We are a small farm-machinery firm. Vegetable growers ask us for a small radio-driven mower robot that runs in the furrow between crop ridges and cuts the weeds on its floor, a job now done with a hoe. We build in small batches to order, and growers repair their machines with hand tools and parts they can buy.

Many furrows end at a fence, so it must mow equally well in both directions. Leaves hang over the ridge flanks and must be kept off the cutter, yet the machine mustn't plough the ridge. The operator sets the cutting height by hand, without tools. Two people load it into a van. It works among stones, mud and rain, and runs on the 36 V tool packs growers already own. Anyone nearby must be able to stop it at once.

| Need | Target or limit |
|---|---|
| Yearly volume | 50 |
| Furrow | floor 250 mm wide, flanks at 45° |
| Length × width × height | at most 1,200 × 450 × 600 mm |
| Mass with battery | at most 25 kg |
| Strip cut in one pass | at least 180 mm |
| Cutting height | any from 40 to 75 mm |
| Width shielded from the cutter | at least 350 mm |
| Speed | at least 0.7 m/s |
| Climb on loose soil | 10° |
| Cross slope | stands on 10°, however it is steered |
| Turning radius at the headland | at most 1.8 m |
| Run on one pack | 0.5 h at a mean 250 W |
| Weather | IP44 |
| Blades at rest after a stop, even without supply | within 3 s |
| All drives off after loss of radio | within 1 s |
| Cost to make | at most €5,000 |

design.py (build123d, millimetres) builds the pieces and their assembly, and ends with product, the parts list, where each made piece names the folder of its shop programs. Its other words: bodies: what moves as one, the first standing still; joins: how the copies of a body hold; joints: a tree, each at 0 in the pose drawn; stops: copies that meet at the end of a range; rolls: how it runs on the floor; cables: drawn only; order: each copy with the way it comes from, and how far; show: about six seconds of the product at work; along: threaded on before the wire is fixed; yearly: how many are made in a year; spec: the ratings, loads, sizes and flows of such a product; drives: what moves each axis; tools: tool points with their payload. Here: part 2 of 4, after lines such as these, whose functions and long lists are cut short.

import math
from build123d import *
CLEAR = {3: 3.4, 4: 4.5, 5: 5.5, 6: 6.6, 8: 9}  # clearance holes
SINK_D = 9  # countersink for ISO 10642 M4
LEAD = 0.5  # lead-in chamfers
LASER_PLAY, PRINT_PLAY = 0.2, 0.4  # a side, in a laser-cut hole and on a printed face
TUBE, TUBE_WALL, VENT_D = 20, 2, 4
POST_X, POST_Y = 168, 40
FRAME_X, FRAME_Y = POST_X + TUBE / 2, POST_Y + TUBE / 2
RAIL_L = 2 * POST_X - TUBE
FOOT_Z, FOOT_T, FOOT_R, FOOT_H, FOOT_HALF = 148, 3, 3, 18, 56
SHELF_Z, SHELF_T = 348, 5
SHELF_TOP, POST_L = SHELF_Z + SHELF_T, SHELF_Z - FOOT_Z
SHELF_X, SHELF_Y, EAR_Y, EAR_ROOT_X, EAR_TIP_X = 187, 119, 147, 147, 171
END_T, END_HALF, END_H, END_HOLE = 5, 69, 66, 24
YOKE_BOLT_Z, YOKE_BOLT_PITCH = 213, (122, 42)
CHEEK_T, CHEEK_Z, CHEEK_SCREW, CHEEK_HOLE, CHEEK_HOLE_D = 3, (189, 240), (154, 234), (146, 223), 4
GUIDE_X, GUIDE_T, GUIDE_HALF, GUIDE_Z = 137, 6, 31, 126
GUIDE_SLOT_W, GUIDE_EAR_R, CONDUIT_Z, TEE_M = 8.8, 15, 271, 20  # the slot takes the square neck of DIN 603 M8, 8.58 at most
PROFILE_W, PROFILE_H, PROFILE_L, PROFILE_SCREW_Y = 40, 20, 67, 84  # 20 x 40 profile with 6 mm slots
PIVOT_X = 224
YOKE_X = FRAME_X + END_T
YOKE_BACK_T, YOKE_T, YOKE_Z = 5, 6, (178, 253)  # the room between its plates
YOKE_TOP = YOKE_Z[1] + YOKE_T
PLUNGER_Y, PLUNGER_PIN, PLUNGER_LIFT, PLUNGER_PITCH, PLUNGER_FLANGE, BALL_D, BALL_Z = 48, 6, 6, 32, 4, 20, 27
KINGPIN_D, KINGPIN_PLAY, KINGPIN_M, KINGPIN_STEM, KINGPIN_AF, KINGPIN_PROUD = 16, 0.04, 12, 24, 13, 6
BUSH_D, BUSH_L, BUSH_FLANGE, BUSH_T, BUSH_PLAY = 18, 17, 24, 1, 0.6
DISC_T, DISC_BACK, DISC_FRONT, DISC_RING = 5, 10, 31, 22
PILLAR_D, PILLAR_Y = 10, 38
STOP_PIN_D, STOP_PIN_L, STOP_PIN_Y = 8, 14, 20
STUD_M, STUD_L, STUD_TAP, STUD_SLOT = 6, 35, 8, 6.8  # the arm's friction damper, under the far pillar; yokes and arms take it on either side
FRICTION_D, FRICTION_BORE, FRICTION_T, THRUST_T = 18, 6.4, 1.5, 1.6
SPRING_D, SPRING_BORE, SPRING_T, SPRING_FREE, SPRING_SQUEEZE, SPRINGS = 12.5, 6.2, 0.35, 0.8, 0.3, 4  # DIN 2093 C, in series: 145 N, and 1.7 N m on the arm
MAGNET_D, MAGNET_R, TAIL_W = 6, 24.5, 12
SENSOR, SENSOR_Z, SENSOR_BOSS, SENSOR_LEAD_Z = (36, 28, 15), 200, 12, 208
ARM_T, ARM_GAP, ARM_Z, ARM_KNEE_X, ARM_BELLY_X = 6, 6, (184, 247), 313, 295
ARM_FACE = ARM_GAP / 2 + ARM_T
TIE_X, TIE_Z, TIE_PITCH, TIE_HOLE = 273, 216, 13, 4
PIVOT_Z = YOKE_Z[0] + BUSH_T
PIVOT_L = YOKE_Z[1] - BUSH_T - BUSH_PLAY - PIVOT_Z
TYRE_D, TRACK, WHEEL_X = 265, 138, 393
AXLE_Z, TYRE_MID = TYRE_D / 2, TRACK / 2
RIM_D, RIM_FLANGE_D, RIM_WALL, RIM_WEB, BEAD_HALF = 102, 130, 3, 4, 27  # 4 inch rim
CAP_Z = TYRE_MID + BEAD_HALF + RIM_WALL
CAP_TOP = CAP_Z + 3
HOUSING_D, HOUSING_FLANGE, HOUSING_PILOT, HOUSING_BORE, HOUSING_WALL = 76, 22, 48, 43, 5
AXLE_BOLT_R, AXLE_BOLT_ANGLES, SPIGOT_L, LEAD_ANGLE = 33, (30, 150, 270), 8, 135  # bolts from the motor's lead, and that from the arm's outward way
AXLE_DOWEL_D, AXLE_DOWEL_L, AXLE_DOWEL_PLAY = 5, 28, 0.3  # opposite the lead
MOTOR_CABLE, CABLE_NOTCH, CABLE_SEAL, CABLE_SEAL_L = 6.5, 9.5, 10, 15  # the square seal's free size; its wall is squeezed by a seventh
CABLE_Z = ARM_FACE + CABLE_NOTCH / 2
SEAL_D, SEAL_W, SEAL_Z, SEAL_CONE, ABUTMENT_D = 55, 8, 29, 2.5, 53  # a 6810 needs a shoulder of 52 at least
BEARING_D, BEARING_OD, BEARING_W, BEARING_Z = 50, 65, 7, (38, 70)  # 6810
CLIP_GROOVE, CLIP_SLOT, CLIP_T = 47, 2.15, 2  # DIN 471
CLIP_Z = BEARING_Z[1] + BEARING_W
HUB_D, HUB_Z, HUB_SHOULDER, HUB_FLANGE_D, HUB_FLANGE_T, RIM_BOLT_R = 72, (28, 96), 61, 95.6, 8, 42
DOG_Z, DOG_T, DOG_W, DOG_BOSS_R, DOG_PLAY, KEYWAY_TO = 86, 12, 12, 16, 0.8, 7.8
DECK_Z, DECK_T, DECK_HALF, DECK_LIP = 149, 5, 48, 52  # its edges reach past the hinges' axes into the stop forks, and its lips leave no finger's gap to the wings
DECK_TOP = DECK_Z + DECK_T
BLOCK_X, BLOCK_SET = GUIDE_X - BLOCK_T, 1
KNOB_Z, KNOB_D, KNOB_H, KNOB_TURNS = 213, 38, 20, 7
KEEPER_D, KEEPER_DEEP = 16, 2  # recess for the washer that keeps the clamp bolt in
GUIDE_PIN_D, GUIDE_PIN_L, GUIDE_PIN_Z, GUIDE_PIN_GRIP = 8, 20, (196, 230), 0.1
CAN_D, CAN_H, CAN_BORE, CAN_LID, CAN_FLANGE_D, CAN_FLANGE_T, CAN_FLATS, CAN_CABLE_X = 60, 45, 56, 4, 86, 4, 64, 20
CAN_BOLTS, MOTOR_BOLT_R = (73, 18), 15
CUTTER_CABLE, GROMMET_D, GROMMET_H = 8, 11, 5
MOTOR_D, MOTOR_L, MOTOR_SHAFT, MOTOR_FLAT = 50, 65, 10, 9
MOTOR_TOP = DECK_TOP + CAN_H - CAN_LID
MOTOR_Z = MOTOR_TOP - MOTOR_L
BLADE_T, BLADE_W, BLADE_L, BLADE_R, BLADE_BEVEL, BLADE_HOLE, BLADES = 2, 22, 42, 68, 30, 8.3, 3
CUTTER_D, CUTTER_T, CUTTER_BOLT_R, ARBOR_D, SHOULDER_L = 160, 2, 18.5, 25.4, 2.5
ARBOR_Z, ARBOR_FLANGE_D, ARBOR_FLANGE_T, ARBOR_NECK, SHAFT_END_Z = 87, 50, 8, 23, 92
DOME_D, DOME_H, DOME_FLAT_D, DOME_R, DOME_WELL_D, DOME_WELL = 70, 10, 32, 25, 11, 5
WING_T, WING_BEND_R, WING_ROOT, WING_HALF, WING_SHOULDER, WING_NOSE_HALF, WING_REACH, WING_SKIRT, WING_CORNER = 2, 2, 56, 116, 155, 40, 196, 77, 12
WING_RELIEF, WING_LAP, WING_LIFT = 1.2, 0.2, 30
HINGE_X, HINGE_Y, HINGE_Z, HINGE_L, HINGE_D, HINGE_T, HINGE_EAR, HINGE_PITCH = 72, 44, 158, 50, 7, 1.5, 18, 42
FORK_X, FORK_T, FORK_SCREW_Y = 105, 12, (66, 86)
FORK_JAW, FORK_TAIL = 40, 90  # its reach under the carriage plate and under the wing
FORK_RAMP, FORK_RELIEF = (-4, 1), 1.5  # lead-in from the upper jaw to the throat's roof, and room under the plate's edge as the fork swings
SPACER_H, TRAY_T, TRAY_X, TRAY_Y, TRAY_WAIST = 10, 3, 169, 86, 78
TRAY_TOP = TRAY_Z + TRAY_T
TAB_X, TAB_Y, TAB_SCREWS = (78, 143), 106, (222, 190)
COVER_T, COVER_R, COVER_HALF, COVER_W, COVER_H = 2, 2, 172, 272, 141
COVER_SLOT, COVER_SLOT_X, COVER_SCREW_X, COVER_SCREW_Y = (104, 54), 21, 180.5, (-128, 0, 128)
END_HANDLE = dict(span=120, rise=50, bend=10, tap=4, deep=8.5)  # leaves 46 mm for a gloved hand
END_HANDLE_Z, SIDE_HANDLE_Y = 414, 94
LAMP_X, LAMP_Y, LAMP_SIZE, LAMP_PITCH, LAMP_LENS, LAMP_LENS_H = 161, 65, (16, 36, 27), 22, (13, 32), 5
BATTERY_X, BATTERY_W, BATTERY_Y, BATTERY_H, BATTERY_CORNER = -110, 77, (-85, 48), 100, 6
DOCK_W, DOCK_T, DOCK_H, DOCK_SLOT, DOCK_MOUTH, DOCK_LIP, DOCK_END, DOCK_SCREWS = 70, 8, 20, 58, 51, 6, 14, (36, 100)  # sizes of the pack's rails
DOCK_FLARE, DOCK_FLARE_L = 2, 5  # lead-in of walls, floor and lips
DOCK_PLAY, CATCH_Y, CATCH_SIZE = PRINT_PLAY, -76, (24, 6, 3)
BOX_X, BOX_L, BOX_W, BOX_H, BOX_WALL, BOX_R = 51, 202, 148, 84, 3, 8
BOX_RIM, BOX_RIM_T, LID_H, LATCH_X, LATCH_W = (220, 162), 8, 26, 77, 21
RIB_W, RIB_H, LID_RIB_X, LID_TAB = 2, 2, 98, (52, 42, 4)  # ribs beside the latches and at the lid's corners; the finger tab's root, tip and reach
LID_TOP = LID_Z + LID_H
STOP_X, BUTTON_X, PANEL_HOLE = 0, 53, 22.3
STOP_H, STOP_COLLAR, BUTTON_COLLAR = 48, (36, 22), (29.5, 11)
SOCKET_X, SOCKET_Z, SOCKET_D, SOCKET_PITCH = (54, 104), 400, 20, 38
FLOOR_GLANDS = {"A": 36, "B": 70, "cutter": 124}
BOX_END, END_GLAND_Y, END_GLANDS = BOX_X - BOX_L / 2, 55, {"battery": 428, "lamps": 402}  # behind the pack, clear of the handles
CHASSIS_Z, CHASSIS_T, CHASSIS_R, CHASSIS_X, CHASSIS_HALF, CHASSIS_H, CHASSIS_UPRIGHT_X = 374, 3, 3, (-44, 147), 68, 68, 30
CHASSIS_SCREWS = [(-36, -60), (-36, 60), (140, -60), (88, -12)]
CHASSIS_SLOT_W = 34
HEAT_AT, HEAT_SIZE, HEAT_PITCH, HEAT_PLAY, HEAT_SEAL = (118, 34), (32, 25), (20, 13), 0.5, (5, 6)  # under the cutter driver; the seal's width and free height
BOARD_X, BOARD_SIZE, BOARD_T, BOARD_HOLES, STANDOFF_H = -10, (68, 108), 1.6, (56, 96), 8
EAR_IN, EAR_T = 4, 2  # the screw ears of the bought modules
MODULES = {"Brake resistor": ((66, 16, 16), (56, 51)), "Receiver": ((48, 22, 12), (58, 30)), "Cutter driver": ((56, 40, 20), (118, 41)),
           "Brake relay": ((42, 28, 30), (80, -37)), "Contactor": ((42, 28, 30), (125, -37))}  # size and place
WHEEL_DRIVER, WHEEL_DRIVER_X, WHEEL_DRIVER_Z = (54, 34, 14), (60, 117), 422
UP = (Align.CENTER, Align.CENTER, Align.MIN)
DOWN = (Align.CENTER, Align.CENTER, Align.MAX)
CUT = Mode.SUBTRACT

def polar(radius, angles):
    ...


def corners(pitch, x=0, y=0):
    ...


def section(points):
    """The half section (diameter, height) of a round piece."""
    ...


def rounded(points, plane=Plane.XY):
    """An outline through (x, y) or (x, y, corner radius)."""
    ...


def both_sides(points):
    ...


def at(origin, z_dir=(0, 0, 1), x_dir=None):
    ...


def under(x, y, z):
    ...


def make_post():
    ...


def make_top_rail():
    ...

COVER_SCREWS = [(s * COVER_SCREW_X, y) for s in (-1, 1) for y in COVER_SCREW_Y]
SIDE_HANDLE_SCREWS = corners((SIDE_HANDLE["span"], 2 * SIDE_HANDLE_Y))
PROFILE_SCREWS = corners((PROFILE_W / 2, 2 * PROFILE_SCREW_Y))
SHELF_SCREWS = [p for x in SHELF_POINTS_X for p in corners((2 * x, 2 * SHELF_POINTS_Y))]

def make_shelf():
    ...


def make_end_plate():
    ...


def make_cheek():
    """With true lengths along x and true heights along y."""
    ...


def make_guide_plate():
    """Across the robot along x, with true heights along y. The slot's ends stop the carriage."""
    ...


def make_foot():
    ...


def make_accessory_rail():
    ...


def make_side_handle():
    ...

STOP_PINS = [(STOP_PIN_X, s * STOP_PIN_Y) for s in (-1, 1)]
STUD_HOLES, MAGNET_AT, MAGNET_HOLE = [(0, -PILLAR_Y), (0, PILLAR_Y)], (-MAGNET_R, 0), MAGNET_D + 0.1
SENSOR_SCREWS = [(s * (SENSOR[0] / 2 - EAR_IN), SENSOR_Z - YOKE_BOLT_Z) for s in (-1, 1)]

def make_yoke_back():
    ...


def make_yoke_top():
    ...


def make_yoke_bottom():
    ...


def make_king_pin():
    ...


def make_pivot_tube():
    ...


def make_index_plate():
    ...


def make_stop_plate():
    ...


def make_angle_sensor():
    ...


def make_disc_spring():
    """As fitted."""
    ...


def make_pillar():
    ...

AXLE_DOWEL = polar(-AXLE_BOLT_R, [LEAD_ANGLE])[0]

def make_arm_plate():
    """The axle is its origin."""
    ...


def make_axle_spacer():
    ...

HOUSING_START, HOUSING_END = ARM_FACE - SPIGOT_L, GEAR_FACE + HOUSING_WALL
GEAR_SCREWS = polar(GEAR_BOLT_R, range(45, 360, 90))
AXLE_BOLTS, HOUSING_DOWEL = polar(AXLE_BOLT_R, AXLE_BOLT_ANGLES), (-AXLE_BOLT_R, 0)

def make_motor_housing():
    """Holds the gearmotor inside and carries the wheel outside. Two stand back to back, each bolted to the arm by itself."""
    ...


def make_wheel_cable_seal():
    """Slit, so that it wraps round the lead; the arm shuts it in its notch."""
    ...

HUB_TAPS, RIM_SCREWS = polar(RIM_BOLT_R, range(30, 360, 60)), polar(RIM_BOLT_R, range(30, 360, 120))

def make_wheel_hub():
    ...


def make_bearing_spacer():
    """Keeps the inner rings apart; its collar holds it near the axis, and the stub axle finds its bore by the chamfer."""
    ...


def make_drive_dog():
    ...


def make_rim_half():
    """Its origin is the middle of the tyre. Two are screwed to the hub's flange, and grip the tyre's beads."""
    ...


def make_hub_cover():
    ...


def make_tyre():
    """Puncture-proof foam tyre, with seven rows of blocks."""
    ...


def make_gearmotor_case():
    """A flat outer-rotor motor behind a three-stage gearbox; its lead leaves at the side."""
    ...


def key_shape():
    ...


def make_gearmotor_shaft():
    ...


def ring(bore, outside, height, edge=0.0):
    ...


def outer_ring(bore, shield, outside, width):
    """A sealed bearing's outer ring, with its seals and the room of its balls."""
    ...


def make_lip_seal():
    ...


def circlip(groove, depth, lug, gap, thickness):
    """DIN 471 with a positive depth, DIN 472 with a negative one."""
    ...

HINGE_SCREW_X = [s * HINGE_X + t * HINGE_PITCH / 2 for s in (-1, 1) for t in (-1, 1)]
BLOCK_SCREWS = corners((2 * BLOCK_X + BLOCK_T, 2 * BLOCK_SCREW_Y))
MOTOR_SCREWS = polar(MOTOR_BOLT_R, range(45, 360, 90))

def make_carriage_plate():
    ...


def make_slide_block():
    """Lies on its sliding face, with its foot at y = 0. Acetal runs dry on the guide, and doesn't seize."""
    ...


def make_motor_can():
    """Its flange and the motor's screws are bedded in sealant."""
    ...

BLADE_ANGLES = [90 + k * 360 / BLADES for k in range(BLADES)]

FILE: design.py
DOME_RISE = DOME_R - math.sqrt(DOME_R**2 - ((DOME_D - DOME_FLAT_D) / 2) ** 2)


def make_dome():
    """Skids on the ground before the blades can; its screw lies safe in a well."""
    flat, rim = (DOME_FLAT_D / 2, 0), (DOME_D / 2, DOME_RISE)
    with BuildPart() as dome:
        with BuildSketch(Plane.XZ):
            with BuildLine():
                Polyline(rim, (DOME_D / 2, DOME_H), (0, DOME_H), (0, 0), flat)
                TangentArc(flat, rim, tangent=(1, 0))
            make_face()
        revolve(axis=Axis.Z)
        with Locations(under(0, 0, 0)):
            CounterBoreHole(CLEAR[5] / 2, DOME_WELL_D / 2, DOME_WELL, DOME_H)
    return dome.part


def make_cutter_stator():
    with BuildPart() as stator:
        revolve(section([(0, MOTOR_TOP), (MOTOR_D, MOTOR_TOP), (MOTOR_D, MOTOR_TOP - 12), (MOTOR_D - 9, MOTOR_TOP - 12), (MOTOR_D - 9, MOTOR_Z + 6), (MOTOR_SHAFT + 0.1, MOTOR_Z + 6),
                         (MOTOR_SHAFT + 0.1, MOTOR_TOP - 4), (0, MOTOR_TOP - 4)]), Axis.Z)
        with Locations(*[(*p, MOTOR_TOP) for p in MOTOR_SCREWS]):
            Hole(4 / 2, 8)
        with Locations((MOTOR_D / 2, 0, MOTOR_TOP)):
            Box(MOTOR_D / 2, GROMMET_D + 3, 8, align=DOWN, mode=CUT)  # the leads come out here
    return stator.part


def make_cutter_rotor():
    with BuildPart() as rotor:
        revolve(section([(0, MOTOR_TOP - 4.1), (MOTOR_SHAFT, MOTOR_TOP - 4.1), (MOTOR_SHAFT, MOTOR_Z + 5), (MOTOR_D - 8, MOTOR_Z + 5), (MOTOR_D - 8, MOTOR_TOP - 13), (MOTOR_D, MOTOR_TOP - 13),
                         (MOTOR_D, MOTOR_Z + 2), (MOTOR_D - 4, MOTOR_Z), (MOTOR_SHAFT, MOTOR_Z), (MOTOR_SHAFT, SHAFT_END_Z + LEAD), (MOTOR_SHAFT - 2 * LEAD, SHAFT_END_Z),
                         (5, SHAFT_END_Z), (5, SHAFT_END_Z + 13), (0, SHAFT_END_Z + 13)]), Axis.Z)
        with Locations((MOTOR_FLAT - MOTOR_SHAFT / 2, 0, SHAFT_END_Z)):
            Box(MOTOR_SHAFT, MOTOR_SHAFT, 16, align=(Align.MIN, Align.CENTER, Align.MIN), mode=CUT)
    return rotor.part


def make_clamp_knob():
    with BuildPart() as knob:
        revolve(section([(8, 0), (22, 0), (25, KNOB_H / 2), (KNOB_D - 2, KNOB_H / 2), (KNOB_D, KNOB_H / 2 + 1), (KNOB_D, KNOB_H - 1), (KNOB_D - 2, KNOB_H), (0, KNOB_H), (0, 14), (8, 14)]), Axis.Z)
        with PolarLocations(KNOB_D / 2 + 2, 10):
            Cylinder(3.5, KNOB_H, align=UP, mode=CUT)
    return knob.part


# ---------------------------------------------------------------- wings
WING_EDGE = [(WING_HALF, WING_SHOULDER), (WING_NOSE_HALF, WING_REACH), (-WING_NOSE_HALF, WING_REACH), (-WING_HALF, WING_SHOULDER)]  # where the bends begin
WING_LEG = WING_SKIRT - WING_BEND_R - WING_T


def wing_top(hand):
    with BuildSketch() as top:
        add(rounded([(-WING_HALF, WING_ROOT, 2), (WING_HALF, WING_ROOT, 2), *WING_EDGE]))
        with Locations(*WING_EDGE[1:3]):
            Circle(WING_RELIEF, mode=CUT)
        with Locations(*[(x, HINGE_Y + HINGE_EAR) for x in HINGE_SCREW_X], *[(hand * FORK_X, y) for y in FORK_SCREW_Y]):
            Circle(CLEAR[4] / 2, mode=CUT)
    return top.sketch


def wing_skirts():
    """For each facet: the start and way of its bend, the span of the bend, and its outline (along, down) below the bend."""
    for k, (a, b) in enumerate(zip(WING_EDGE, WING_EDGE[1:])):
        start, way = Vector(a), Vector(b) - Vector(a)
        free = k == 0, k == 2
        span = WING_RELIEF * (not free[0]), way.length - WING_RELIEF * (not free[1])
        ends = -WING_LAP * (not free[0]), way.length + WING_LAP * (not free[1])
        sides = [[(s, 0), (e, WING_LEG, WING_CORNER)] if f else [(s, 0), (s, 1), (e, 2), (e, WING_LEG)] for s, e, f in zip(span, ends, free)]
        yield start, way.normalized(), span, [*sides[0], *sides[1][::-1]]


def wing(hand):
    with BuildPart() as guard:
        extrude(wing_top(hand), WING_T)
        for start, way, span, outline in wing_skirts():
            out, axis = Vector(way.Y, -way.X), start - Vector(0, 0, WING_BEND_R)
            with BuildSketch(Plane(origin=axis + way * span[0], x_dir=out, z_dir=-way)):
                Circle(WING_BEND_R + WING_T)
                Circle(WING_BEND_R, mode=CUT)
                Rectangle(10, 10, align=(Align.MIN, Align.MIN), mode=Mode.INTERSECT)
            extrude(amount=span[0] - span[1])
            extrude(rounded(outline, Plane(origin=axis + out * WING_BEND_R, x_dir=way, z_dir=-out)), WING_T, dir=out)
    return guard.part


def make_far_wing():
    return wing(1)


def make_near_wing():
    return wing(-1)


FORK_TOP, FORK_BOTTOM = DECK_TOP - WING_T - HINGE_Z, -20


def make_stop_fork():
    """Its origin is the hinge's axis. At both stops it grips the carriage plate as a spanner does, and so spares the hinges:
    level, between its lower jaw and the throat's roof; at full lift, between its upper jaw and the ledge in the throat's floor."""
    slope, throat, back, tip = math.radians(WING_LIFT), DECK_HALF - HINGE_Y + 1, WING_ROOT - HINGE_Y - 0.5, -18
    top, bottom = DECK_TOP - HINGE_Z, DECK_Z - HINGE_Z
    jaw = lambda x: (x, top / math.cos(slope) - x * math.tan(slope))
    ledge, floor = bottom * math.tan(slope / 2), bottom - FORK_RELIEF
    mouth = [jaw(tip), jaw(FORK_RAMP[0]), (FORK_RAMP[1], top), (throat, top, 1), (throat, floor, 2), (ledge + FORK_RELIEF / math.tan(slope), floor, 2), (ledge, bottom), (-FORK_JAW, bottom)]
    heel = FORK_SCREW_Y[1] - HINGE_Y + 8
    with BuildPart() as fork:
        extrude(rounded([(-FORK_JAW, FORK_BOTTOM, 2), (heel, FORK_BOTTOM), (FORK_TAIL, FORK_TOP - 6, 2), (FORK_TAIL, FORK_TOP),
                         (back, FORK_TOP), (back, 2, 5), (tip + 3, 11, 2), *mouth]), FORK_T, dir=(0, 0, 1))
        with Locations(*[at((y - HINGE_Y, FORK_BOTTOM, FORK_T / 2), (0, 1, 0)) for y in FORK_SCREW_Y]):
            Cylinder(4 / 2, FORK_TOP - FORK_BOTTOM, align=UP, mode=CUT)
    return fork.part


def hinge_leaf(side, knuckles):
    """One leaf of the hinge, about its axis along x."""
    seat = DECK_TOP - HINGE_Z
    with BuildPart() as leaf:
        with BuildSketch(Plane.XY.offset(seat)):
            with Locations((0, side * (HINGE_D / 2 + 5))):
                Rectangle(HINGE_L, 8)
            for x, length in knuckles:
                with Locations((x, side * HINGE_D / 2)):
                    Rectangle(length, HINGE_D)
            for s in (-1, 1):
                SlotCenterPoint((s * HINGE_PITCH / 2, side * (HINGE_EAR - 4)), (s * HINGE_PITCH / 2, side * HINGE_EAR), HINGE_L - HINGE_PITCH)
            with Locations(*[(s * HINGE_PITCH / 2, side * HINGE_EAR) for s in (-1, 1)]):
                Circle(CLEAR[4] / 2, mode=CUT)
        extrude(amount=HINGE_T)
        with Locations(*[(x, 0, 0) for x, _ in knuckles]):
            Cylinder(HINGE_D / 2, knuckles[0][1], rotation=(0, 90, 0))
        if side < 0:
            Cylinder(2, HINGE_L, rotation=(0, 90, 0))  # the pin
        else:
            Cylinder(2.05, HINGE_L, rotation=(0, 90, 0), mode=CUT)
    return leaf.part


# ---------------------------------------------------------------- tray, cover and battery
LAMPS = [(s * LAMP_X, -LAMP_Y) for s in (-1, 1)]
LAMP_STUDS, LAMP_STUD_L = [(0, -LAMP_PITCH / 2), (0, LAMP_PITCH / 2)], 9
LAMP_SCREWS = [(x, y + dy) for x, y in LAMPS for _, dy in LAMP_STUDS]
DOCK_MID = sum(BATTERY_Y) / 2
DOCK_BOLTS = corners(DOCK_SCREWS, BATTERY_X, DOCK_MID + 6)


def make_tray():
    side = [(TAB_X[0], TRAY_WAIST, 2), (TAB_X[0], TAB_Y - 11, 3), (TAB_X[0] + 12, TAB_Y, 6), (TAB_X[1] - 12, TAB_Y, 6), (TAB_X[1], TAB_Y - 11, 3), (TAB_X[1], TRAY_Y, 2), (TRAY_X, TRAY_Y, 2)]
    with BuildPart() as tray:
        extrude(rounded(both_sides([*[(-x, y, r) for x, y, r in reversed(side)], *side])), TRAY_T, dir=(0, 0, 1))
        with BuildSketch():
            for x in FLOOR_GLANDS.values():
                with Locations((x, 0)):
                    Circle(15)
            for d, points in ((CLEAR[5], corners(TAB_SCREWS)), (CLEAR[4], BOX_SCREWS + HEAT_LOWER + DOCK_BOLTS), (CLEAR[3], LAMP_SCREWS)):
                with Locations(*points):
                    Circle(d / 2)
        extrude(amount=TRAY_T, mode=CUT)
    return tray.part


def make_cover():
    inner, outer, wall = COVER_R, COVER_R + COVER_T, COVER_HALF - COVER_T
    half = [(COVER_HALF, COVER_H, outer), (COVER_HALF, COVER_T, inner), (SHELF_X, COVER_T), (SHELF_X, 0), (wall, 0, outer), (wall, COVER_H - COVER_T, inner)]
    with BuildPart() as cover:
        extrude(rounded([*half, *[(-p[0], *p[1:]) for p in reversed(half)]], Plane.XZ), COVER_W / 2, both=True)
        with BuildSketch(Plane.XY.offset(COVER_H)):
            with Locations((COVER_SLOT_X, 0)):
                SlotOverall(*COVER_SLOT)
        extrude(amount=-COVER_T, mode=CUT)
        with Locations(*COVER_SCREWS):
            Cylinder(CLEAR[4] / 2, COVER_T, align=UP, mode=CUT)
        with Locations(*[(0, s * END_HANDLE["span"] / 2, END_HANDLE_Z - SHELF_TOP) for s in (-1, 1)]):
            Cylinder(CLEAR[4] / 2, 2 * COVER_HALF, rotation=(0, 90, 0), mode=CUT)
    return cover.part


TERMINAL_W, TERMINAL_L, DOCK_SINK = 30, 12, 3


def dock_mouth(y, flare):
    """The room of the pack's rails and belly, wider by the flare on every face."""
    slot, mouth, lip = DOCK_SLOT / 2 + flare, DOCK_MOUTH / 2 + flare, DOCK_H - DOCK_LIP + flare
    half = [(slot, DOCK_T - flare), (slot, lip), (mouth, lip), (mouth, DOCK_H - flare), (DOCK_W, DOCK_H - flare), (DOCK_W, 2 * DOCK_H)]
    return rounded([*half, *[(-x, z) for x, z in reversed(half)]], Plane.XZ.offset(-y))


def make_battery_dock():
    front, back = BATTERY_Y
    half = [(DOCK_W / 2, 0), (DOCK_W / 2, DOCK_H), (DOCK_MOUTH / 2, DOCK_H), (DOCK_MOUTH / 2, DOCK_H - DOCK_LIP), (DOCK_SLOT / 2, DOCK_H - DOCK_LIP), (DOCK_SLOT / 2, DOCK_T)]
    with BuildPart() as dock:
        extrude(rounded([*half, *[(-x, z) for x, z in reversed(half)]], Plane.XZ.offset(-front)), back - front, dir=(0, 1, 0))
        loft([dock_mouth(front, DOCK_FLARE), dock_mouth(front + DOCK_FLARE_L, 0)], ruled=True, mode=CUT)
        with Locations((0, back + DOCK_END / 2)):
            Box(DOCK_W, DOCK_END, DOCK_H, align=UP)
        with Locations((0, back + DOCK_END / 2, DOCK_T)):
            Box(TERMINAL_W, DOCK_END, DOCK_H, align=UP, mode=CUT)  # seat of the terminal block
        with Locations(*[(s * 10, back + DOCK_END / 2, DOCK_T) for s in (-1, 1)]):
            Hole(1.1, DOCK_T)
        with Locations((0, CATCH_Y, DOCK_T)):
            Box(CATCH_SIZE[0] + 1, CATCH_SIZE[1] + 2 * PRINT_PLAY, CATCH_SIZE[2] + 1, align=DOWN, mode=CUT)  # the pack's catch drops in here
        with Locations(*[(x - BATTERY_X, y, DOCK_T) for x, y in DOCK_BOLTS]):
            CounterBoreHole(CLEAR[4] / 2, 4.3, DOCK_SINK, DOCK_T)
    return dock.part


BATTERY_BUTTON, BATTERY_BUTTON_Z = (29, 19), 22


def make_battery():
    """Rails down, its origin on the dock's floor."""
    front, back = BATTERY_Y
    base, waist, step = DOCK_H - DOCK_T + DOCK_PLAY, 54, 12
    rail = [(DOCK_SLOT / 2 - DOCK_PLAY, 0), (DOCK_SLOT / 2 - DOCK_PLAY, DOCK_H - DOCK_T - DOCK_LIP - DOCK_PLAY), (DOCK_MOUTH / 2 - DOCK_PLAY, DOCK_H - DOCK_T - DOCK_LIP - DOCK_PLAY),
            (DOCK_MOUTH / 2 - DOCK_PLAY, base)]
    flank = [(DOCK_W / 2 - 2, base), (BATTERY_W / 2, base + 14), (BATTERY_W / 2, BATTERY_H, 6)]
    with BuildPart() as pack:
        half = rail + flank
        extrude(rounded([*half, *[(-p[0], *p[1:]) for p in reversed(half)]], Plane.XZ.offset(-front)), back - front, dir=(0, 1, 0))
        for s in (-1, 1):
            x, corner = s * BATTERY_W / 2, s * BATTERY_CORNER
            extrude(rounded([(x, back), (x - corner, back), (x, back - BATTERY_CORNER)]), BATTERY_H, dir=(0, 0, 1), mode=CUT)  # bevelled rear corners
        chamfer(pack.edges().group_by(Axis.Y)[-1].filter_by(Axis.Z).sort_by(Axis.Z)[:2], 1)  # noses of the rails
        extrude(rounded([(front, waist), (front + step, waist + 8), (front + step, BATTERY_H), (front, BATTERY_H)], Plane.YZ), BATTERY_W, both=True, mode=CUT)  # the stepped nose
        for x, d in ((-23, 7), (-13, 2.5), (0, 2.5), (13, 2.5), (23, 7)):
            with Locations((x, front + step / 2, waist - 3)):
                Cylinder(d / 2, 14, align=UP, mode=CUT)  # screw wells and drains
        with Locations((0, front + step, 82)):
            Box(36, 2, 16, mode=CUT)  # charge gauge
        with Locations((0, front, BATTERY_BUTTON_Z)):
            Box(BATTERY_BUTTON[0], 8, BATTERY_BUTTON[1], mode=CUT)
        with Locations((0, front + 3, BATTERY_BUTTON_Z)):
            Box(BATTERY_BUTTON[0] + 4, 2, BATTERY_BUTTON[1], mode=CUT)
        with Locations(*[(s * 10, back, 4) for s in (-1, 1)]):
            Box(1, 26, 6, mode=CUT)  # contact slots
        y, (w, l, h) = CATCH_Y, CATCH_SIZE
        extrude(rounded([(y - l / 2, 0), (y - l / 2, -h), (y - l / 2 + 2, -h), (y + l / 2, 0)], Plane.YZ), w / 2, both=True)
    return pack.part


def make_battery_button():
    front, (w, h), z = BATTERY_Y[0], BATTERY_BUTTON, BATTERY_BUTTON_Z
    with BuildPart() as button:
        extrude(rounded([(front + 4, z - h / 2), (front + 4, z + h / 2), (front - 2, z + h / 2), (front - 2, z + h / 4), (front + 1, z), (front - 1, z - h / 2)], Plane.YZ), w / 2, both=True)
        with Locations((0, front + 3, z)):
            Box(w + 4, 2, h)  # keeps it in the pack
    return button.part


def make_battery_terminal():
    with BuildPart() as block:
        Box(TERMINAL_W - 2 * PRINT_PLAY, DOCK_END, 10, align=UP)
        with Locations(*[(s * 10, -DOCK_END / 2 - TERMINAL_L / 2, 4) for s in (-1, 1)]):
            Box(1, TERMINAL_L, 5)  # blades
        with Locations(*[(s * 10, 0, 0) for s in (-1, 1)]):
            Cylinder(1.6, 10, align=UP, mode=CUT)
    return block.part


def make_lamp():
    with BuildPart() as lamp:
        for size, high in ((LAMP_SIZE[:2], LAMP_SIZE[2] - LAMP_LENS_H), (LAMP_LENS, LAMP_SIZE[2])):
            with BuildSketch():
                RectangleRounded(*size, 4)
            extrude(amount=high)
        fillet(lamp.edges().group_by(Axis.Z)[-1], 3)
        with Locations(*LAMP_STUDS):
            Cylinder(3 / 2, LAMP_STUD_L, align=DOWN)
    return lamp.part


# ---------------------------------------------------------------- control box, with true x and y
GASKET_MID, GASKET_W, GASKET_GAP = (BOX_L + 3, BOX_W + 3), 3, 1.6
BOX_SCREWS, BOSS_H, INSERT_L = corners((140, 116), BOX_X), CHASSIS_Z - TRAY_TOP, 6
HEAT_UPPER, HEAT_LOWER = ([(HEAT_AT[0] + s * HEAT_PITCH[0] / 2, HEAT_AT[1] + s * t * HEAT_PITCH[1] / 2) for s in (-1, 1)] for t in (-1, 1))  # screws from the chassis, and from the tray
HEAT_WINDOW = [size + 2 * HEAT_PLAY for size in HEAT_SIZE]
LATCH_RIBS = [(BOX_X + s * LATCH_X + t * (LATCH_W + RIB_W + 1) / 2, u * BOX_RIM[1] / 2) for s in (-1, 1) for t in (-1, 1) for u in (-1, 1)]
GLAND_M = {"A": 20, "B": 20, "cutter": 16}
SOCKET_SCREWS = [x + s * SOCKET_PITCH / 2 for x in SOCKET_X for s in (-1, 1)]


def box_outline(size, grow=0.0):
    with BuildSketch() as outline:
        with Locations((BOX_X, 0)):
            RectangleRounded(size[0] + 2 * grow, size[1] + 2 * grow, BOX_R + grow)
    return outline.sketch


def make_box_base():
    size = BOX_L, BOX_W
    with BuildPart() as base:
        extrude(box_outline(size), BOX_H)
        extrude(Pos(0, 0, BOX_H) * box_outline(BOX_RIM), -BOX_RIM_T)
        extrude(Pos(0, 0, BOX_WALL) * box_outline(size, -BOX_WALL), BOX_H, mode=CUT)
        with Locations(*[(*p, BOX_H) for p in LATCH_RIBS]):
            Box(RIB_W, 2 * RIB_H, BOX_RIM_T, align=DOWN)
        with Locations(HEAT_AT):
            Box(*HEAT_WINDOW, BOX_WALL, align=UP, mode=CUT)
        with Locations(*CHASSIS_SCREWS, *BOX_SCREWS):
            Cylinder(5.5, BOSS_H, align=UP)
        with Locations(*[(*p, BOSS_H) for p in CHASSIS_SCREWS], *[under(*p, 0) for p in BOX_SCREWS]):
            Hole(4 / 2, INSERT_L)  # blind brass inserts, so that no screw passes the wall
        for name, x in FLOOR_GLANDS.items():
            with Locations((x, 0)):
                Cylinder(GLAND_M[name] / 2 + 0.1, BOX_WALL, align=UP, mode=CUT)
        with Locations(*[at((BOX_END, END_GLAND_Y, z - TRAY_TOP), (-1, 0, 0)) for z in END_GLANDS.values()]):
            Hole(8.1, BOX_WALL)
        for d, places in ((SOCKET_D + 0.3, SOCKET_X), (CLEAR[3], SOCKET_SCREWS)):
            with Locations(*[at((x, -BOX_W / 2, SOCKET_Z - TRAY_TOP), (0, -1, 0)) for x in places]):
                Hole(d / 2, BOX_WALL)
    return base.part


def gasket_outline(width):
    with BuildSketch() as band:
        add(box_outline(GASKET_MID, width / 2))
        add(box_outline(GASKET_MID, -width / 2), mode=CUT)
    return band.sketch


def make_box_lid():
    size = BOX_L, BOX_W
    with BuildPart() as lid:
        extrude(box_outline(BOX_RIM), BOX_RIM_T)
        extrude(box_outline(BOX_RIM, -3), LID_H)
        fillet(lid.edges().group_by(Axis.Z)[-1], 3)
        extrude(box_outline(size, -BOX_WALL - 0.3), -3)  # locating lip
        extrude(Pos(0, 0, -3) * box_outline(size, -BOX_WALL - 1.8), LID_H + 3 - BOX_WALL, mode=CUT)
        extrude(gasket_outline(GASKET_W + 1.4), GASKET_GAP, mode=CUT)
        root, tip, reach = LID_TAB
        with BuildSketch():
            with Locations((BOX_X, -(BOX_RIM[1] + reach) / 2)):
                Polygon((-root / 2, reach / 2), (-tip / 2, -reach / 2), (tip / 2, -reach / 2), (root / 2, reach / 2), align=None)
        extrude(amount=3)
        with Locations(*LATCH_RIBS):
            Box(RIB_W, 2 * RIB_H, BOX_RIM_T, align=UP)
        with Locations(*[(*p, BOX_RIM_T) for p in corners((2 * LID_RIB_X, BOX_RIM[1] - 6), BOX_X)]):
            Box(RIB_W, 2 * RIB_H, LID_H - BOX_RIM_T - 4, align=UP)
        with Locations((STOP_X, 0, LID_H), (BUTTON_X, 0, LID_H)):
            Hole(PANEL_HOLE / 2, BOX_WALL)
    return lid.part


def make_lid_gasket():
    with BuildPart() as gasket:
        extrude(gasket_outline(GASKET_W), 2)
    return gasket.part


def make_latch():
    """Its origin is the outer edge of the lid's seam; y points away from the box."""
    t, wall = BOX_RIM_T, (BOX_W - BOX_RIM[1]) / 2
    with BuildPart() as latch:
        extrude(rounded([(-2.5, t), (-2.5, t + 2.5), (4, t + 2.5, 2), (4, -t - 7, 2), (wall + 0.5, -t - 7), (wall + 0.5, -t), (0, -t), (0, t)], Plane.YZ), LATCH_W / 2, both=True)
        extrude(rounded([(wall + 0.5, -t - 7), (1, -t - 7), (wall + 4, -30), (wall + 6, -41, 1), (wall + 2, -41), (wall + 0.5, -30)], Plane.YZ), LATCH_W / 2 - 2, both=True)
        with Locations((0, wall + 4.5, -32), (0, wall + 5.5, -38)):
            Box(LATCH_W - 4, 4, 2)  # ridges for the finger
    return latch.part


def make_socket():
    with BuildPart() as socket:
        with BuildSketch():
            with BuildLine():
                CenterArc((0, 0), 15, 0, 360)
                for s in (-1, 1):
                    CenterArc((s * SOCKET_PITCH / 2, 0), 4.5, 0, 360)
            make_hull()
            with Locations((-SOCKET_PITCH / 2, 0), (SOCKET_PITCH / 2, 0)):
                Circle(CLEAR[3] / 2, mode=CUT)
        extrude(amount=2)
        Cylinder(11, 8, align=UP)
        Cylinder(SOCKET_D / 2, 22, align=DOWN)
    return socket.part


def make_socket_cap():
    with BuildPart() as cap:
        with Locations((0, 0, 3)):
            Cylinder(13.5, 8, align=UP)
        fillet(cap.edges().group_by(Axis.Z)[-1], 2)
        with BuildSketch(Plane.XY.offset(8)):
            SlotCenterPoint((0, -15), (0, -19), 6)  # pull tab
        extrude(amount=2)
        with Locations((0, 14, 5)):
            Box(8, 4, 4)  # its strap
        Cylinder(10.4, 8, align=UP, mode=CUT)  # stretched over the socket
    return cap.part


BOARD_SCREWS = corners(BOARD_HOLES, BOARD_X)
MODULE_SCREWS = [(x + s * (size[0] / 2 - EAR_IN), y) for size, (x, y) in MODULES.values() for s in (-1, 1)]
DRIVER_SCREW_X = [x + s * (WHEEL_DRIVER[0] / 2 - EAR_IN) for x in WHEEL_DRIVER_X for s in (-1, 1)]
CHASSIS_BEND_Y = CHASSIS_HALF - CHASSIS_T - CHASSIS_R

def chassis_floor():
    left, right = CHASSIS_X
    with BuildSketch() as floor:
        add(rounded([(left, -CHASSIS_HALF, 5), (right, -CHASSIS_HALF, 5), (right, CHASSIS_BEND_Y), (CHASSIS_UPRIGHT_X, CHASSIS_BEND_Y), (CHASSIS_UPRIGHT_X, CHASSIS_BEND_Y - 4, 1.4),
                     (CHASSIS_UPRIGHT_X - 3, CHASSIS_BEND_Y - 4, 1.4), (CHASSIS_UPRIGHT_X - 3, CHASSIS_HALF), (left, CHASSIS_HALF, 5)]))
        SlotCenterPoint(((FLOOR_GLANDS["A"] + FLOOR_GLANDS["B"]) / 2, 0), (FLOOR_GLANDS["B"], 0), CHASSIS_SLOT_W, mode=CUT)
        with Locations((FLOOR_GLANDS["cutter"], 0)):
            Circle(14, mode=CUT)
        for d, points in ((CLEAR[4], CHASSIS_SCREWS + HEAT_UPPER), (3, BOARD_SCREWS + MODULE_SCREWS)):
            with Locations(*points):
                Circle(d / 2, mode=CUT)
    return floor.sketch


def make_chassis():
    """Carries the board and the drivers, and spreads their heat."""
    wall = CHASSIS_HALF - CHASSIS_T
    with BuildPart() as chassis:
        extrude(chassis_floor(), CHASSIS_T)
        with BuildSketch(Plane.YZ.offset(CHASSIS_UPRIGHT_X)):
            with Locations((CHASSIS_BEND_Y, CHASSIS_T + CHASSIS_R)):
                Circle(CHASSIS_R + CHASSIS_T)
                Circle(CHASSIS_R, mode=CUT)
                Rectangle(20, 20, align=(Align.MIN, Align.MAX), mode=Mode.INTERSECT)
            with Locations((wall, CHASSIS_T + CHASSIS_R)):
                Rectangle(CHASSIS_T, CHASSIS_H - CHASSIS_T - CHASSIS_R, align=(Align.MIN, Align.MIN))
        extrude(amount=CHASSIS_X[1] - CHASSIS_UPRIGHT_X)
        with Locations(*[at((x, wall, WHEEL_DRIVER_Z - CHASSIS_Z), (0, 1, 0)) for x in DRIVER_SCREW_X]):
            Cylinder(3 / 2, CHASSIS_T, align=UP, mode=CUT)
        with Locations(*[(*p, CHASSIS_T) for p in HEAT_UPPER]):
            CounterSinkHole(CLEAR[4] / 2, SINK_D / 2, CHASSIS_T, 90)
    return chassis.part


def make_heat_block():
    """Leads the drivers' heat through the box's floor into the tray; both faces get thermal paste."""
    with BuildPart() as block:
        with Locations(HEAT_AT):
            Box(*HEAT_SIZE, BOSS_H, align=UP)
        with Locations(*HEAT_UPPER, *HEAT_LOWER):
            Cylinder(4 / 2, BOSS_H, align=UP, mode=CUT)
    return block.part


def make_heat_block_seal():
    width, high = HEAT_SEAL
    with BuildPart() as seal:
        with BuildSketch():
            RectangleRounded(HEAT_WINDOW[0] + 2 * width, HEAT_WINDOW[1] + 2 * width, width)
            Rectangle(*HEAT_WINDOW, mode=CUT)
        extrude(amount=high)
    return seal.part


def make_main_board():
    with BuildPart() as board:
        with BuildSketch():
            Rectangle(*BOARD_SIZE)
            with Locations(*corners(BOARD_HOLES)):
                Circle(3.2 / 2, mode=CUT)
        extrude(amount=BOARD_T)
    return board.part


def module(size, fins=0):
    """A potted unit with a screw ear at each end."""
    length, width, height = size
    with BuildPart() as unit:
        Box(length, width, EAR_T, align=UP)
        Box(length - 4 * EAR_IN, width, height, align=UP)
        with Locations(*[(s * (length / 2 - EAR_IN), 0) for s in (-1, 1)]):
            Cylinder(CLEAR[3] / 2, EAR_T, align=UP, mode=CUT)
        if fins:
            with Locations(*[(0, s * width / 2, 5 + 4 * k) for s in (-1, 1) for k in range(fins)]):
                Box(length, 5, 2, mode=CUT)
    return unit.part


def button_body(collar, high):
    with BuildPart() as body:
        revolve(section([(0, -13), (22, -13), (22, 0), (collar, 0), (collar, high - 1), (collar - 2, high), (18.2, high), (18.2, 4), (0, 4)]), Axis.Z)
    return body.part


def make_stop_head():
    with BuildPart() as head:
        with Locations((0, 0, STOP_H)):
            Cylinder(20, 11, align=DOWN)
        fillet(head.edges().group_by(Axis.Z)[-1], 6)
        revolve(section([(0, 9), (18, 9), (18, STOP_COLLAR[1] + 5.5), (29, STOP_COLLAR[1] + 5.5), (31, STOP_H - 11), (0, STOP_H - 11)]), Axis.Z)
    return head.part


def make_button_head():
    with BuildPart() as head:
        revolve(section([(0, 8), (18, 8), (18, 15.2), (24, 15.2), (24, 18), (22, 19), (0, 19)]), Axis.Z)
    return head.part


def make_contact_block():
    with BuildPart() as block:
        with Locations((0, 0, -13)):
            Box(20, 38, 34, align=DOWN)
    return block.part


# ---------------------------------------------------------------- standard parts
def hexagon(across):
    with BuildSketch() as flats:
        RegularPolygon(across / 2, 6, major_radius=False)
    return flats.sketch


def shank(d, length):
    return [(0, -length), (0.8 * d, -length), (d, 0.1 * d - length)]


def cap_screw(d, length):  # ISO 4762
    head, key = {3: (5.5, 2.5), 4: (7, 3), 5: (8.5, 4)}[d]
    with BuildPart() as screw:
        revolve(section([*shank(d, length), (d, 0), (head, 0), (head, 0.9 * d), (head - 0.2 * d, d), (0, d)]), Axis.Z)
        extrude(Pos(0, 0, d) * hexagon(key), -0.55 * d, mode=CUT)
    return screw.part


def button_screw(d, length):  # ISO 7380
    head, key, high = {3: (5.7, 2, 1.65), 4: (7.6, 2.5, 2.2), 5: (9.5, 3, 2.75)}[d]
    with BuildPart() as screw:
        revolve(section([*shank(d, length), (d, 0), (head, 0), (head, 0.15 * high), (0.85 * head, 0.55 * high), (0.5 * head, high), (0, high)]), Axis.Z)
        extrude(Pos(0, 0, high) * hexagon(key), -0.6 * high, mode=CUT)
    return screw.part


def sunk_screw(length):  # ISO 10642 M4
    with BuildPart() as screw:
        revolve(section([*shank(4, length), (4, -2.48), (8.96, 0), (0, 0)]), Axis.Z)
        extrude(hexagon(2.5), -1.7, mode=CUT)
    return screw.part


def set_screw(d, length):  # ISO 4026
    key, deep = {4: (2, 2.5), 6: (3, 3.5)}[d]
    with BuildPart() as screw:
        revolve(section([*shank(d, length), (d, 0), (0, 0)]), Axis.Z)
        extrude(hexagon(key), -deep, mode=CUT)
    return screw.part


def make_terminal_screw():  # pan head tapping screw 2.9 x 16
    with BuildPart() as screw:
        revolve(section([(0, -16), (2.9, -14), (2.9, 0), (5.6, 0), (5.6, 1.2), (3.4, 2.2), (0, 2.2)]), Axis.Z)
    return screw.part


def lock_nut(d):  # ISO 10511
    across, high, collar = {3: (5.5, 2.4, 4), 4: (7, 3.2, 5), 5: (8, 4.7, 6.2), 6: (10, 5.2, 7), 12: (18, 10.8, 14)}[d]
    with BuildPart() as nut:
        extrude(hexagon(across), high)
        Cylinder(0.46 * across, collar, align=UP)
        Cylinder(d / 2, collar, align=UP, mode=CUT)
    return nut.part


def dowel(d, length):  # ISO 2338
    with BuildPart() as pin:
        Cylinder(d / 2, length, align=UP)
        chamfer(pin.edges().filter_by(GeomType.CIRCLE), 0.1 * d)
    return pin.part


def make_magnet():
    with BuildPart() as magnet:
        Cylinder(MAGNET_D / 2, DISC_T, align=UP)
        chamfer(magnet.edges().filter_by(GeomType.CIRCLE), 0.15)
    return magnet.part


def make_blade_bolt():
    with BuildPart() as bolt:
        revolve(section([*shank(6, 10), (6, 0), (8, 0), (8, SHOULDER_L), (14, SHOULDER_L), (14, SHOULDER_L + 2.5), (12, SHOULDER_L + 3.5), (0, SHOULDER_L + 3.5)]), Axis.Z)
        extrude(Pos(0, 0, SHOULDER_L + 3.5) * hexagon(4), -2.5, mode=CUT)
    return bolt.part


def make_coach_bolt():  # DIN 603 M8 x 30
    with BuildPart() as bolt:
        revolve(section([*shank(8, 30), (8, 0), (20, 0), (20, 0.8), (16, 3), (8, 4.6), (0, 4.9)]), Axis.Z)
        Box(8.3, 8.3, 5, align=DOWN)
    return bolt.part


def make_slot_nut():
    with BuildPart() as nut:
        extrude(rounded([(-5.2, -1.8), (-2.9, -1.8), (-2.9, -0.3), (2.9, -0.3), (2.9, -1.8), (5.2, -1.8), (5.2, -3.3), (3, -5.5), (-3, -5.5), (-5.2, -3.3)], Plane.XZ), 5, both=True)
        Cylinder(5 / 2, 20, mode=CUT)
    return nut.part


def make_standoff():
    with BuildPart() as post:
        extrude(hexagon(5.5), STANDOFF_H)
        Cylinder(3 / 2, 6, align=DOWN)
        with Locations((0, 0, STANDOFF_H)):
            Hole(3 / 2, 6)
    return post.part


def make_flanged_bush():
    with BuildPart() as bush:
        revolve(section([(KINGPIN_D, BUSH_T), (BUSH_FLANGE, BUSH_T), (BUSH_FLANGE, 0), (BUSH_D, 0), (BUSH_D, BUSH_T - BUSH_L + 0.8), (BUSH_D - 0.6, BUSH_T - BUSH_L), (KINGPIN_D, BUSH_T - BUSH_L)]), Axis.Z)
    return bush.part


def make_plunger_body():
    with BuildPart() as body:
        with BuildSketch():
            SlotCenterToCenter(PLUNGER_PITCH, 12)
            with Locations((-PLUNGER_PITCH / 2, 0), (PLUNGER_PITCH / 2, 0)):
                Circle(CLEAR[4] / 2, mode=CUT)
        extrude(amount=PLUNGER_FLANGE)
        Box(14, 14, BALL_Z - BALL_D / 2 + 1, align=UP)
        Cylinder(PLUNGER_PIN / 2 + 0.02, 4 * BALL_Z, mode=CUT)
    return body.part


def make_plunger_pin():
    tip = ARM_Z[1] + LEAD - YOKE_TOP
    with BuildPart() as pin:
        with Locations((0, 0, BALL_Z)):
            Sphere(BALL_D / 2)
        split(bisect_by=Plane.XY.offset(BALL_Z - BALL_D / 2 + 1))
        revolve(section([(0, tip), (PLUNGER_PIN - 1, tip), (PLUNGER_PIN, tip + LEAD), (PLUNGER_PIN, BALL_Z), (0, BALL_Z)]), Axis.Z)
    return pin.part


GLANDS = {16: (19, 23, 22, 5), 20: (25, 27, 26, 6)}  # spanner, height, the locknut's spanner and thickness


def gland(m, cable, ways=(0,)):
    across, high = GLANDS[m][:2]
    collar, cap = high / 4, high * 0.4
    with BuildPart() as body:
        extrude(hexagon(across), collar)
        extrude(Pos(0, 0, cap) * hexagon(across), high - cap - 5)
        revolve(section([(0, -9), (m, -9), (m, cap), (across - 1, cap), (across - 1, high - 4), (across - 5, high), (0, high)]), Axis.Z)
        with Locations(*[(x, 0) for x in ways]):
            Cylinder(cable / 2, 4 * high, mode=CUT)
    return body.part


def gland_nut(m):
    with BuildPart() as nut:
        extrude(hexagon(GLANDS[m][2]), GLANDS[m][3])
        Cylinder(m / 2, 20, mode=CUT)
    return nut.part


def make_grommet():
    """As stretched over the cable, which its collar grips and seals."""
    lip = GROMMET_D + 2.5
    with BuildPart() as grommet:
        revolve(section([(CUTTER_CABLE, -2), (GROMMET_D - 1, -2), (lip, 0), (GROMMET_D, 0), (GROMMET_D, CAN_LID), (lip + 1, CAN_LID), (lip, CAN_LID + 1.5),
                         (CUTTER_CABLE + 2, CAN_LID + GROMMET_H), (CUTTER_CABLE, CAN_LID + GROMMET_H)]), Axis.Z)
    return grommet.part


def make_splitter():
    """Tee at the end of a conduit: the trunk enters along the thread, a wheel cable leaves at each side, and the angle sensor's lead below."""
    with BuildPart() as tee:
        with BuildSketch():
            RectangleRounded(30, 24, 4)
        extrude(amount=14)
        Cylinder(TEE_M / 2, GUIDE_T + 7, align=DOWN)
    return tee.part


def make_cable_tie():
    reach, grip = ARM_FACE + MOTOR_CABLE + 1, TIE_PITCH - 2 * math.sqrt((TIE_HOLE / 2) ** 2 - 1.25**2)
    with BuildPart() as tie:
        with BuildSketch(Plane.YZ):
            RectangleRounded(2 * reach + 2, grip + 2, 5)
            RectangleRounded(2 * reach, grip, 4, mode=CUT)
        extrude(amount=1.25, both=True)
        with Locations((0, -reach + 1, grip / 2 + 1.5)):
            Box(4.5, 4, 3.5)
    return tie.part


# ---------------------------------------------------------------- places
SIGNS = (-1, 1)
ENDS = [Rot(0, 0, 180), Rot(0, 0, 0)]  # A, B; the wings likewise: near, far
PIVOTS = [end * Pos(PIVOT_X, 0, 0) for end in ENDS]
WHEEL_SIGNS = [(sx, sy) for sx in SIGNS for sy in SIGNS]
LEAD_WAY = polar(1, [LEAD_ANGLE])[0]
WHEELS = [at((sx * WHEEL_X, 0, AXLE_Z), (0, sy, 0), (sx * LEAD_WAY[0], 0, LEAD_WAY[1])) for sx, sy in WHEEL_SIGNS]
PLUNGERS = [Pos(sx * PIVOT_X, sy * PLUNGER_Y, YOKE_TOP) for sx, sy in WHEEL_SIGNS]
HINGES = [side * Pos(s * HINGE_X, HINGE_Y, HINGE_Z) for side in ENDS for s in SIGNS]
BLADE_PLACES = [Rot(0, 0, a) * Pos(BLADE_R, 0, 0) for a in BLADE_ANGLES]
BUTTONS = [Pos(x, 0, LID_TOP) for x in (STOP_X, BUTTON_X)]
SOCKETS = [at((x, -BOX_W / 2, SOCKET_Z), (0, -1, 0)) for x in SOCKET_X]
BIG_GLANDS = [under(FLOOR_GLANDS[k], 0, TRAY_TOP) for k in "AB"]
SMALL_GLANDS = [under(FLOOR_GLANDS["cutter"], 0, TRAY_TOP), *[at((BOX_END, END_GLAND_Y, z), (-1, 0, 0), (0, 0, 1)) for z in END_GLANDS.values()]]
SPLITTERS = [end * at((GUIDE_X + GUIDE_T, 0, CONDUIT_Z), (1, 0, 0)) for end in ENDS]
YOKE_BOLTS = [end * at((FRAME_X, y, z), (1, 0, 0)) for end in ENDS for y, z in corners(YOKE_BOLT_PITCH, 0, YOKE_BOLT_Z)]
WING_SCREWS = [(x, s * (HINGE_Y + HINGE_EAR)) for s in SIGNS for x in HINGE_SCREW_X]
FLIP = Rot(180, 0, 0)
SENSORS = [end * at((YOKE_X + YOKE_BACK_T, 0, SENSOR_Z), (1, 0, 0)) for end in ENDS]
DAMPERS = [under(s * PIVOT_X, PILLAR_Y, YOKE_Z[0] - YOKE_T) for s in SIGNS]  # from the yoke's underside, downward
SPRING_SEAT, SPRING_H = FRICTION_T + THRUST_T, SPRING_FREE - SPRING_SQUEEZE
SPRING_TOP = SPRING_SEAT + SPRINGS * SPRING_H
SPRING_STACK = [Pos(0, 0, SPRING_SEAT + (k + k % 2) * SPRING_H) * Rot(180 * (k % 2), 0, 0) for k in range(SPRINGS)]
DOCK = Pos(BATTERY_X, 0, TRAY_TOP)
TERMINAL = DOCK * Pos(0, BATTERY_Y[1] + DOCK_END / 2, DOCK_T)


def lift(z):
    return Pos(0, 0, z)


def each(piece, places):
    return [place * piece for place in places]


if __name__ == "__main__":
    assembly = Compound(children=[
        lift(SHELF_Z) * make_shelf(),  # Shelf-1
        *each(make_top_rail(), [at((-RAIL_L / 2, s * POST_Y, SHELF_Z - TUBE / 2), (1, 0, 0)) for s in SIGNS]),  # Top rail
        *each(make_post(), [Pos(*p, FOOT_Z) for p in corners((2 * POST_X, 2 * POST_Y))]),  # Post
        *each(make_foot(), [end * Pos(BLOCK_X, 0, FOOT_Z) for end in ENDS]),  # Foot
        *each(make_end_plate(), [end * at((FRAME_X, 0, YOKE_BOLT_Z), (1, 0, 0)) for end in ENDS]),  # End plate
        *each(make_guide_plate(), [end * at((GUIDE_X, 0, 0), (1, 0, 0)) for end in ENDS]),  # Guide plate
        *each(make_cheek(), [at((0, sy * FRAME_Y + (sx + sy) * CHEEK_T / 2, 0), (0, -sx, 0), (sx, 0, 0)) for sx, sy in WHEEL_SIGNS]),  # Cheek
        *each(button_screw(4, 6), [at((sx * CHEEK_SCREW[0], sy * (FRAME_Y + CHEEK_T), CHEEK_SCREW[1]), (0, sy, 0)) for sx, sy in WHEEL_SIGNS]),  # Cheek screw
        *each(button_screw(4, 6), [Pos(*p, SHELF_TOP) for p in SHELF_SCREWS]),  # Shelf screw
        *each(make_accessory_rail(), [at((0, s * SHELF_Y, SHELF_Z - PROFILE_H / 2), (0, -s, 0)) for s in SIGNS]),  # Accessory rail
        *each(make_slot_nut(), [Pos(*p, SHELF_Z) for p in PROFILE_SCREWS]),  # Slot nut
        *each(cap_screw(5, 10), [Pos(*p, SHELF_TOP) for p in PROFILE_SCREWS]),  # Rail screw
        *each(make_side_handle(), [Pos(0, s * SIDE_HANDLE_Y, SHELF_TOP) for s in SIGNS]),  # Side handle
        *each(button_screw(5, 12), [under(*p, SHELF_Z) for p in SIDE_HANDLE_SCREWS]),  # Side handle screw
        *each(make_splitter(), SPLITTERS),  # Conduit tee
        *each(gland_nut(TEE_M), [p * lift(-GUIDE_T) * FLIP for p in SPLITTERS]),  # Tee nut
        *each(make_yoke_back(), [end * at((YOKE_X, 0, YOKE_BOLT_Z), (1, 0, 0)) for end in ENDS]),  # Yoke back
        *each(make_yoke_top(), [p * lift(YOKE_Z[1]) for p in PIVOTS]),  # Yoke top
        *each(make_yoke_bottom(), [p * lift(YOKE_Z[0] - YOKE_T) for p in PIVOTS]),  # Yoke bottom
        *each(cap_screw(5, 20), [p * lift(END_T + YOKE_BACK_T) for p in YOKE_BOLTS]),  # Yoke bolt
        *each(lock_nut(5), [p * FLIP for p in YOKE_BOLTS]),  # Yoke nut
        *each(dowel(STOP_PIN_D, STOP_PIN_L), [p * Pos(*q, YOKE_Z[0] - YOKE_T) for p in PIVOTS for q in STOP_PINS]),  # Stop pin
        *each(make_angle_sensor(), SENSORS),  # Angle sensor
        *each(button_screw(3, 6), [p * Pos(x, 0, EAR_T) for p in SENSORS for x, _ in SENSOR_SCREWS]),  # Sensor screw
        *each(make_king_pin(), [p * lift(YOKE_Z[0]) for p in PIVOTS]),  # King pin
        *each(ring(13, 24, 2.5), [p * lift(YOKE_Z[0] - YOKE_T) * FLIP for p in PIVOTS]),  # King pin washer
        *each(lock_nut(KINGPIN_M), [p * lift(YOKE_Z[0] - YOKE_T - 2.5) * FLIP for p in PIVOTS]),  # King pin nut
        *each(make_plunger_body(), PLUNGERS),  # Plunger body
        *each(make_plunger_pin(), PLUNGERS),  # Plunger pin
        *each(cap_screw(4, 10), [p * Pos(s * PLUNGER_PITCH / 2, 0, PLUNGER_FLANGE) for p in PLUNGERS for s in SIGNS]),  # Plunger screw
        *each(make_pivot_tube(), [p * lift(PIVOT_Z) for p in PIVOTS]),  # Pivot tube
        *each(make_flanged_bush(), [p * q for p in PIVOTS for q in (lift(PIVOT_Z) * FLIP, lift(PIVOT_Z + PIVOT_L))]),  # Pivot bush
        *each(make_index_plate(), [p * lift(ARM_Z[1]) for p in PIVOTS]),  # Index plate
        *each(make_stop_plate(), [p * lift(ARM_Z[0] - DISC_T) for p in PIVOTS]),  # Stop plate
        *each(make_magnet(), [p * Pos(*MAGNET_AT, ARM_Z[0] - DISC_T) for p in PIVOTS]),  # Sensor magnet
        *each(set_screw(STUD_M, STUD_L), [under(s * PIVOT_X, PILLAR_Y, ARM_Z[0] + STUD_TAP - 2 - STUD_L) for s in SIGNS]),  # Damper stud
        *each(ring(FRICTION_BORE, FRICTION_D, FRICTION_T), DAMPERS),  # Friction washer
        *each(ring(FRICTION_BORE, FRICTION_D, THRUST_T), [p * lift(z) for p in DAMPERS for z in (FRICTION_T, SPRING_TOP)]),  # Damper washer
        *each(make_disc_spring(), [p * q for p in DAMPERS for q in SPRING_STACK]),  # Damper spring
        *each(lock_nut(STUD_M), [p * lift(SPRING_TOP + THRUST_T) for p in DAMPERS]),  # Damper nut
        *each(make_pillar(), [Pos(sx * PIVOT_X, sy * PILLAR_Y, ARM_Z[0]) for sx, sy in WHEEL_SIGNS]),  # Pillar
        *each(make_arm_plate(), [end * at((WHEEL_X, y, AXLE_Z), (0, -1, 0)) for end in ENDS for y in (-ARM_GAP / 2, ARM_FACE)]),  # Arm plate
        *each(make_axle_spacer(), [end * at((WHEEL_X, ARM_GAP / 2, AXLE_Z), (0, -1, 0)) for end in ENDS]),  # Axle spacer
        *each(dowel(AXLE_DOWEL_D, AXLE_DOWEL_L), [end * at((WHEEL_X + AXLE_DOWEL[0], -AXLE_DOWEL_L / 2, AXLE_Z + AXLE_DOWEL[1]), (0, 1, 0)) for end in ENDS]),  # Axle dowel
        *each(make_cable_tie(), [end * Pos(TIE_X, 0, TIE_Z) for end in ENDS]),  # Cable tie
        *each(make_motor_housing(), WHEELS),  # Motor housing
        *each(make_gearmotor_case(), WHEELS),  # Gearmotor
        *each(make_gearmotor_shaft(), WHEELS),  # Gearmotor shaft
        *each(key_shape(), WHEELS),  # Key
        *each(sunk_screw(12), [w * Pos(*p, HOUSING_END) for w in WHEELS for p in GEAR_SCREWS]),  # Gearmotor screw
        *each(cap_screw(5, 25), [w * Pos(*p, HOUSING_FLANGE) for w in WHEELS for p in AXLE_BOLTS]),  # Axle bolt
        *each(make_wheel_cable_seal(), [w * at((HOUSING_D / 2 - CABLE_SEAL_L, 0, CABLE_Z), (1, 0, 0)) for w in WHEELS]),  # Wheel cable seal
        *each(ring(BEARING_D, 54.5, BEARING_W, 0.3), [w * lift(z) for w in WHEELS for z in BEARING_Z]),  # Wheel bearing inner
        *each(outer_ring(54.6, 60.5, BEARING_OD, BEARING_W), [w * lift(z) for w in WHEELS for z in BEARING_Z]),  # Wheel bearing outer
        *each(make_bearing_spacer(), [w * lift(BEARING_Z[0] + BEARING_W) for w in WHEELS]),  # Bearing spacer
        *each(make_lip_seal(), [w * lift(SEAL_Z) for w in WHEELS]),  # Lip seal
        *each(circlip(CLIP_GROOVE, 4.5, 6.5, 6.3, CLIP_T), [w * lift(CLIP_Z) for w in WHEELS]),  # Wheel circlip
        *each(make_wheel_hub(), WHEELS),  # Wheel hub
        *each(make_rim_half(), [w * lift(TYRE_MID) * turn for w in WHEELS for turn in (FLIP, Rot())]),  # Rim half
        *each(button_screw(4, 10), [w * lift(TYRE_MID) * turn * Pos(*p, HUB_FLANGE_T / 2 + RIM_WEB) for w in WHEELS for turn in (FLIP, Rot()) for p in RIM_SCREWS]),  # Rim screw
        *each(make_tyre(), [w * lift(TYRE_MID) for w in WHEELS]),  # Tyre
        *each(make_drive_dog(), [w * lift(DOG_Z) for w in WHEELS]),  # Drive dog
        *each(make_hub_cover(), [w * lift(CAP_Z) for w in WHEELS]),  # Hub cover
        *each(ring(5.3, 10, 1), [w * lift(CAP_TOP) for w in WHEELS]),  # Hub washer
        *each(button_screw(5, 16), [w * lift(CAP_TOP + 1) for w in WHEELS]),  # Hub screw
        lift(DECK_Z) * make_carriage_plate(),  # Carriage plate-1
        *each(make_slide_block(), [end * at((GUIDE_X, 0, DECK_TOP), (-1, 0, 0), (0, -1, 0)) for end in ENDS]),  # Slide block
        *each(dowel(GUIDE_PIN_D, GUIDE_PIN_L), [end * at((GUIDE_X + GUIDE_T - LEAD, 0, z), (-1, 0, 0)) for end in ENDS for z in GUIDE_PIN_Z]),  # Guide pin
        *each(make_coach_bolt(), [end * at((GUIDE_X + GUIDE_T, 0, KNOB_Z), (1, 0, 0)) for end in ENDS]),  # Clamp bolt
        *each(ring(8, KEEPER_D - 1, 1.3), [end * at((BLOCK_X + KEEPER_DEEP, 0, KNOB_Z), (-1, 0, 0)) for end in ENDS]),  # Bolt keeper
        *each(make_clamp_knob(), [end * at((BLOCK_X, 0, KNOB_Z), (-1, 0, 0)) for end in ENDS]),  # Clamp knob
        *each(cap_screw(5, 16), [under(*p, DECK_Z) for p in BLOCK_SCREWS]),  # Block screw
        lift(DECK_TOP) * make_motor_can(),  # Motor can-1
        make_cutter_stator(),  # Cutter motor-1
        make_cutter_rotor(),  # Cutter rotor-1
        *each(sunk_screw(10), [Pos(*p, DECK_TOP + CAN_H) for p in MOTOR_SCREWS]),  # Motor screw
        Pos(CAN_CABLE_X, 0, MOTOR_TOP) * make_grommet(),  # Motor grommet-1
        *each(cap_screw(4, 16), [Pos(*p, DECK_TOP + CAN_FLANGE_T) for p in corners(CAN_BOLTS)]),  # Can screw
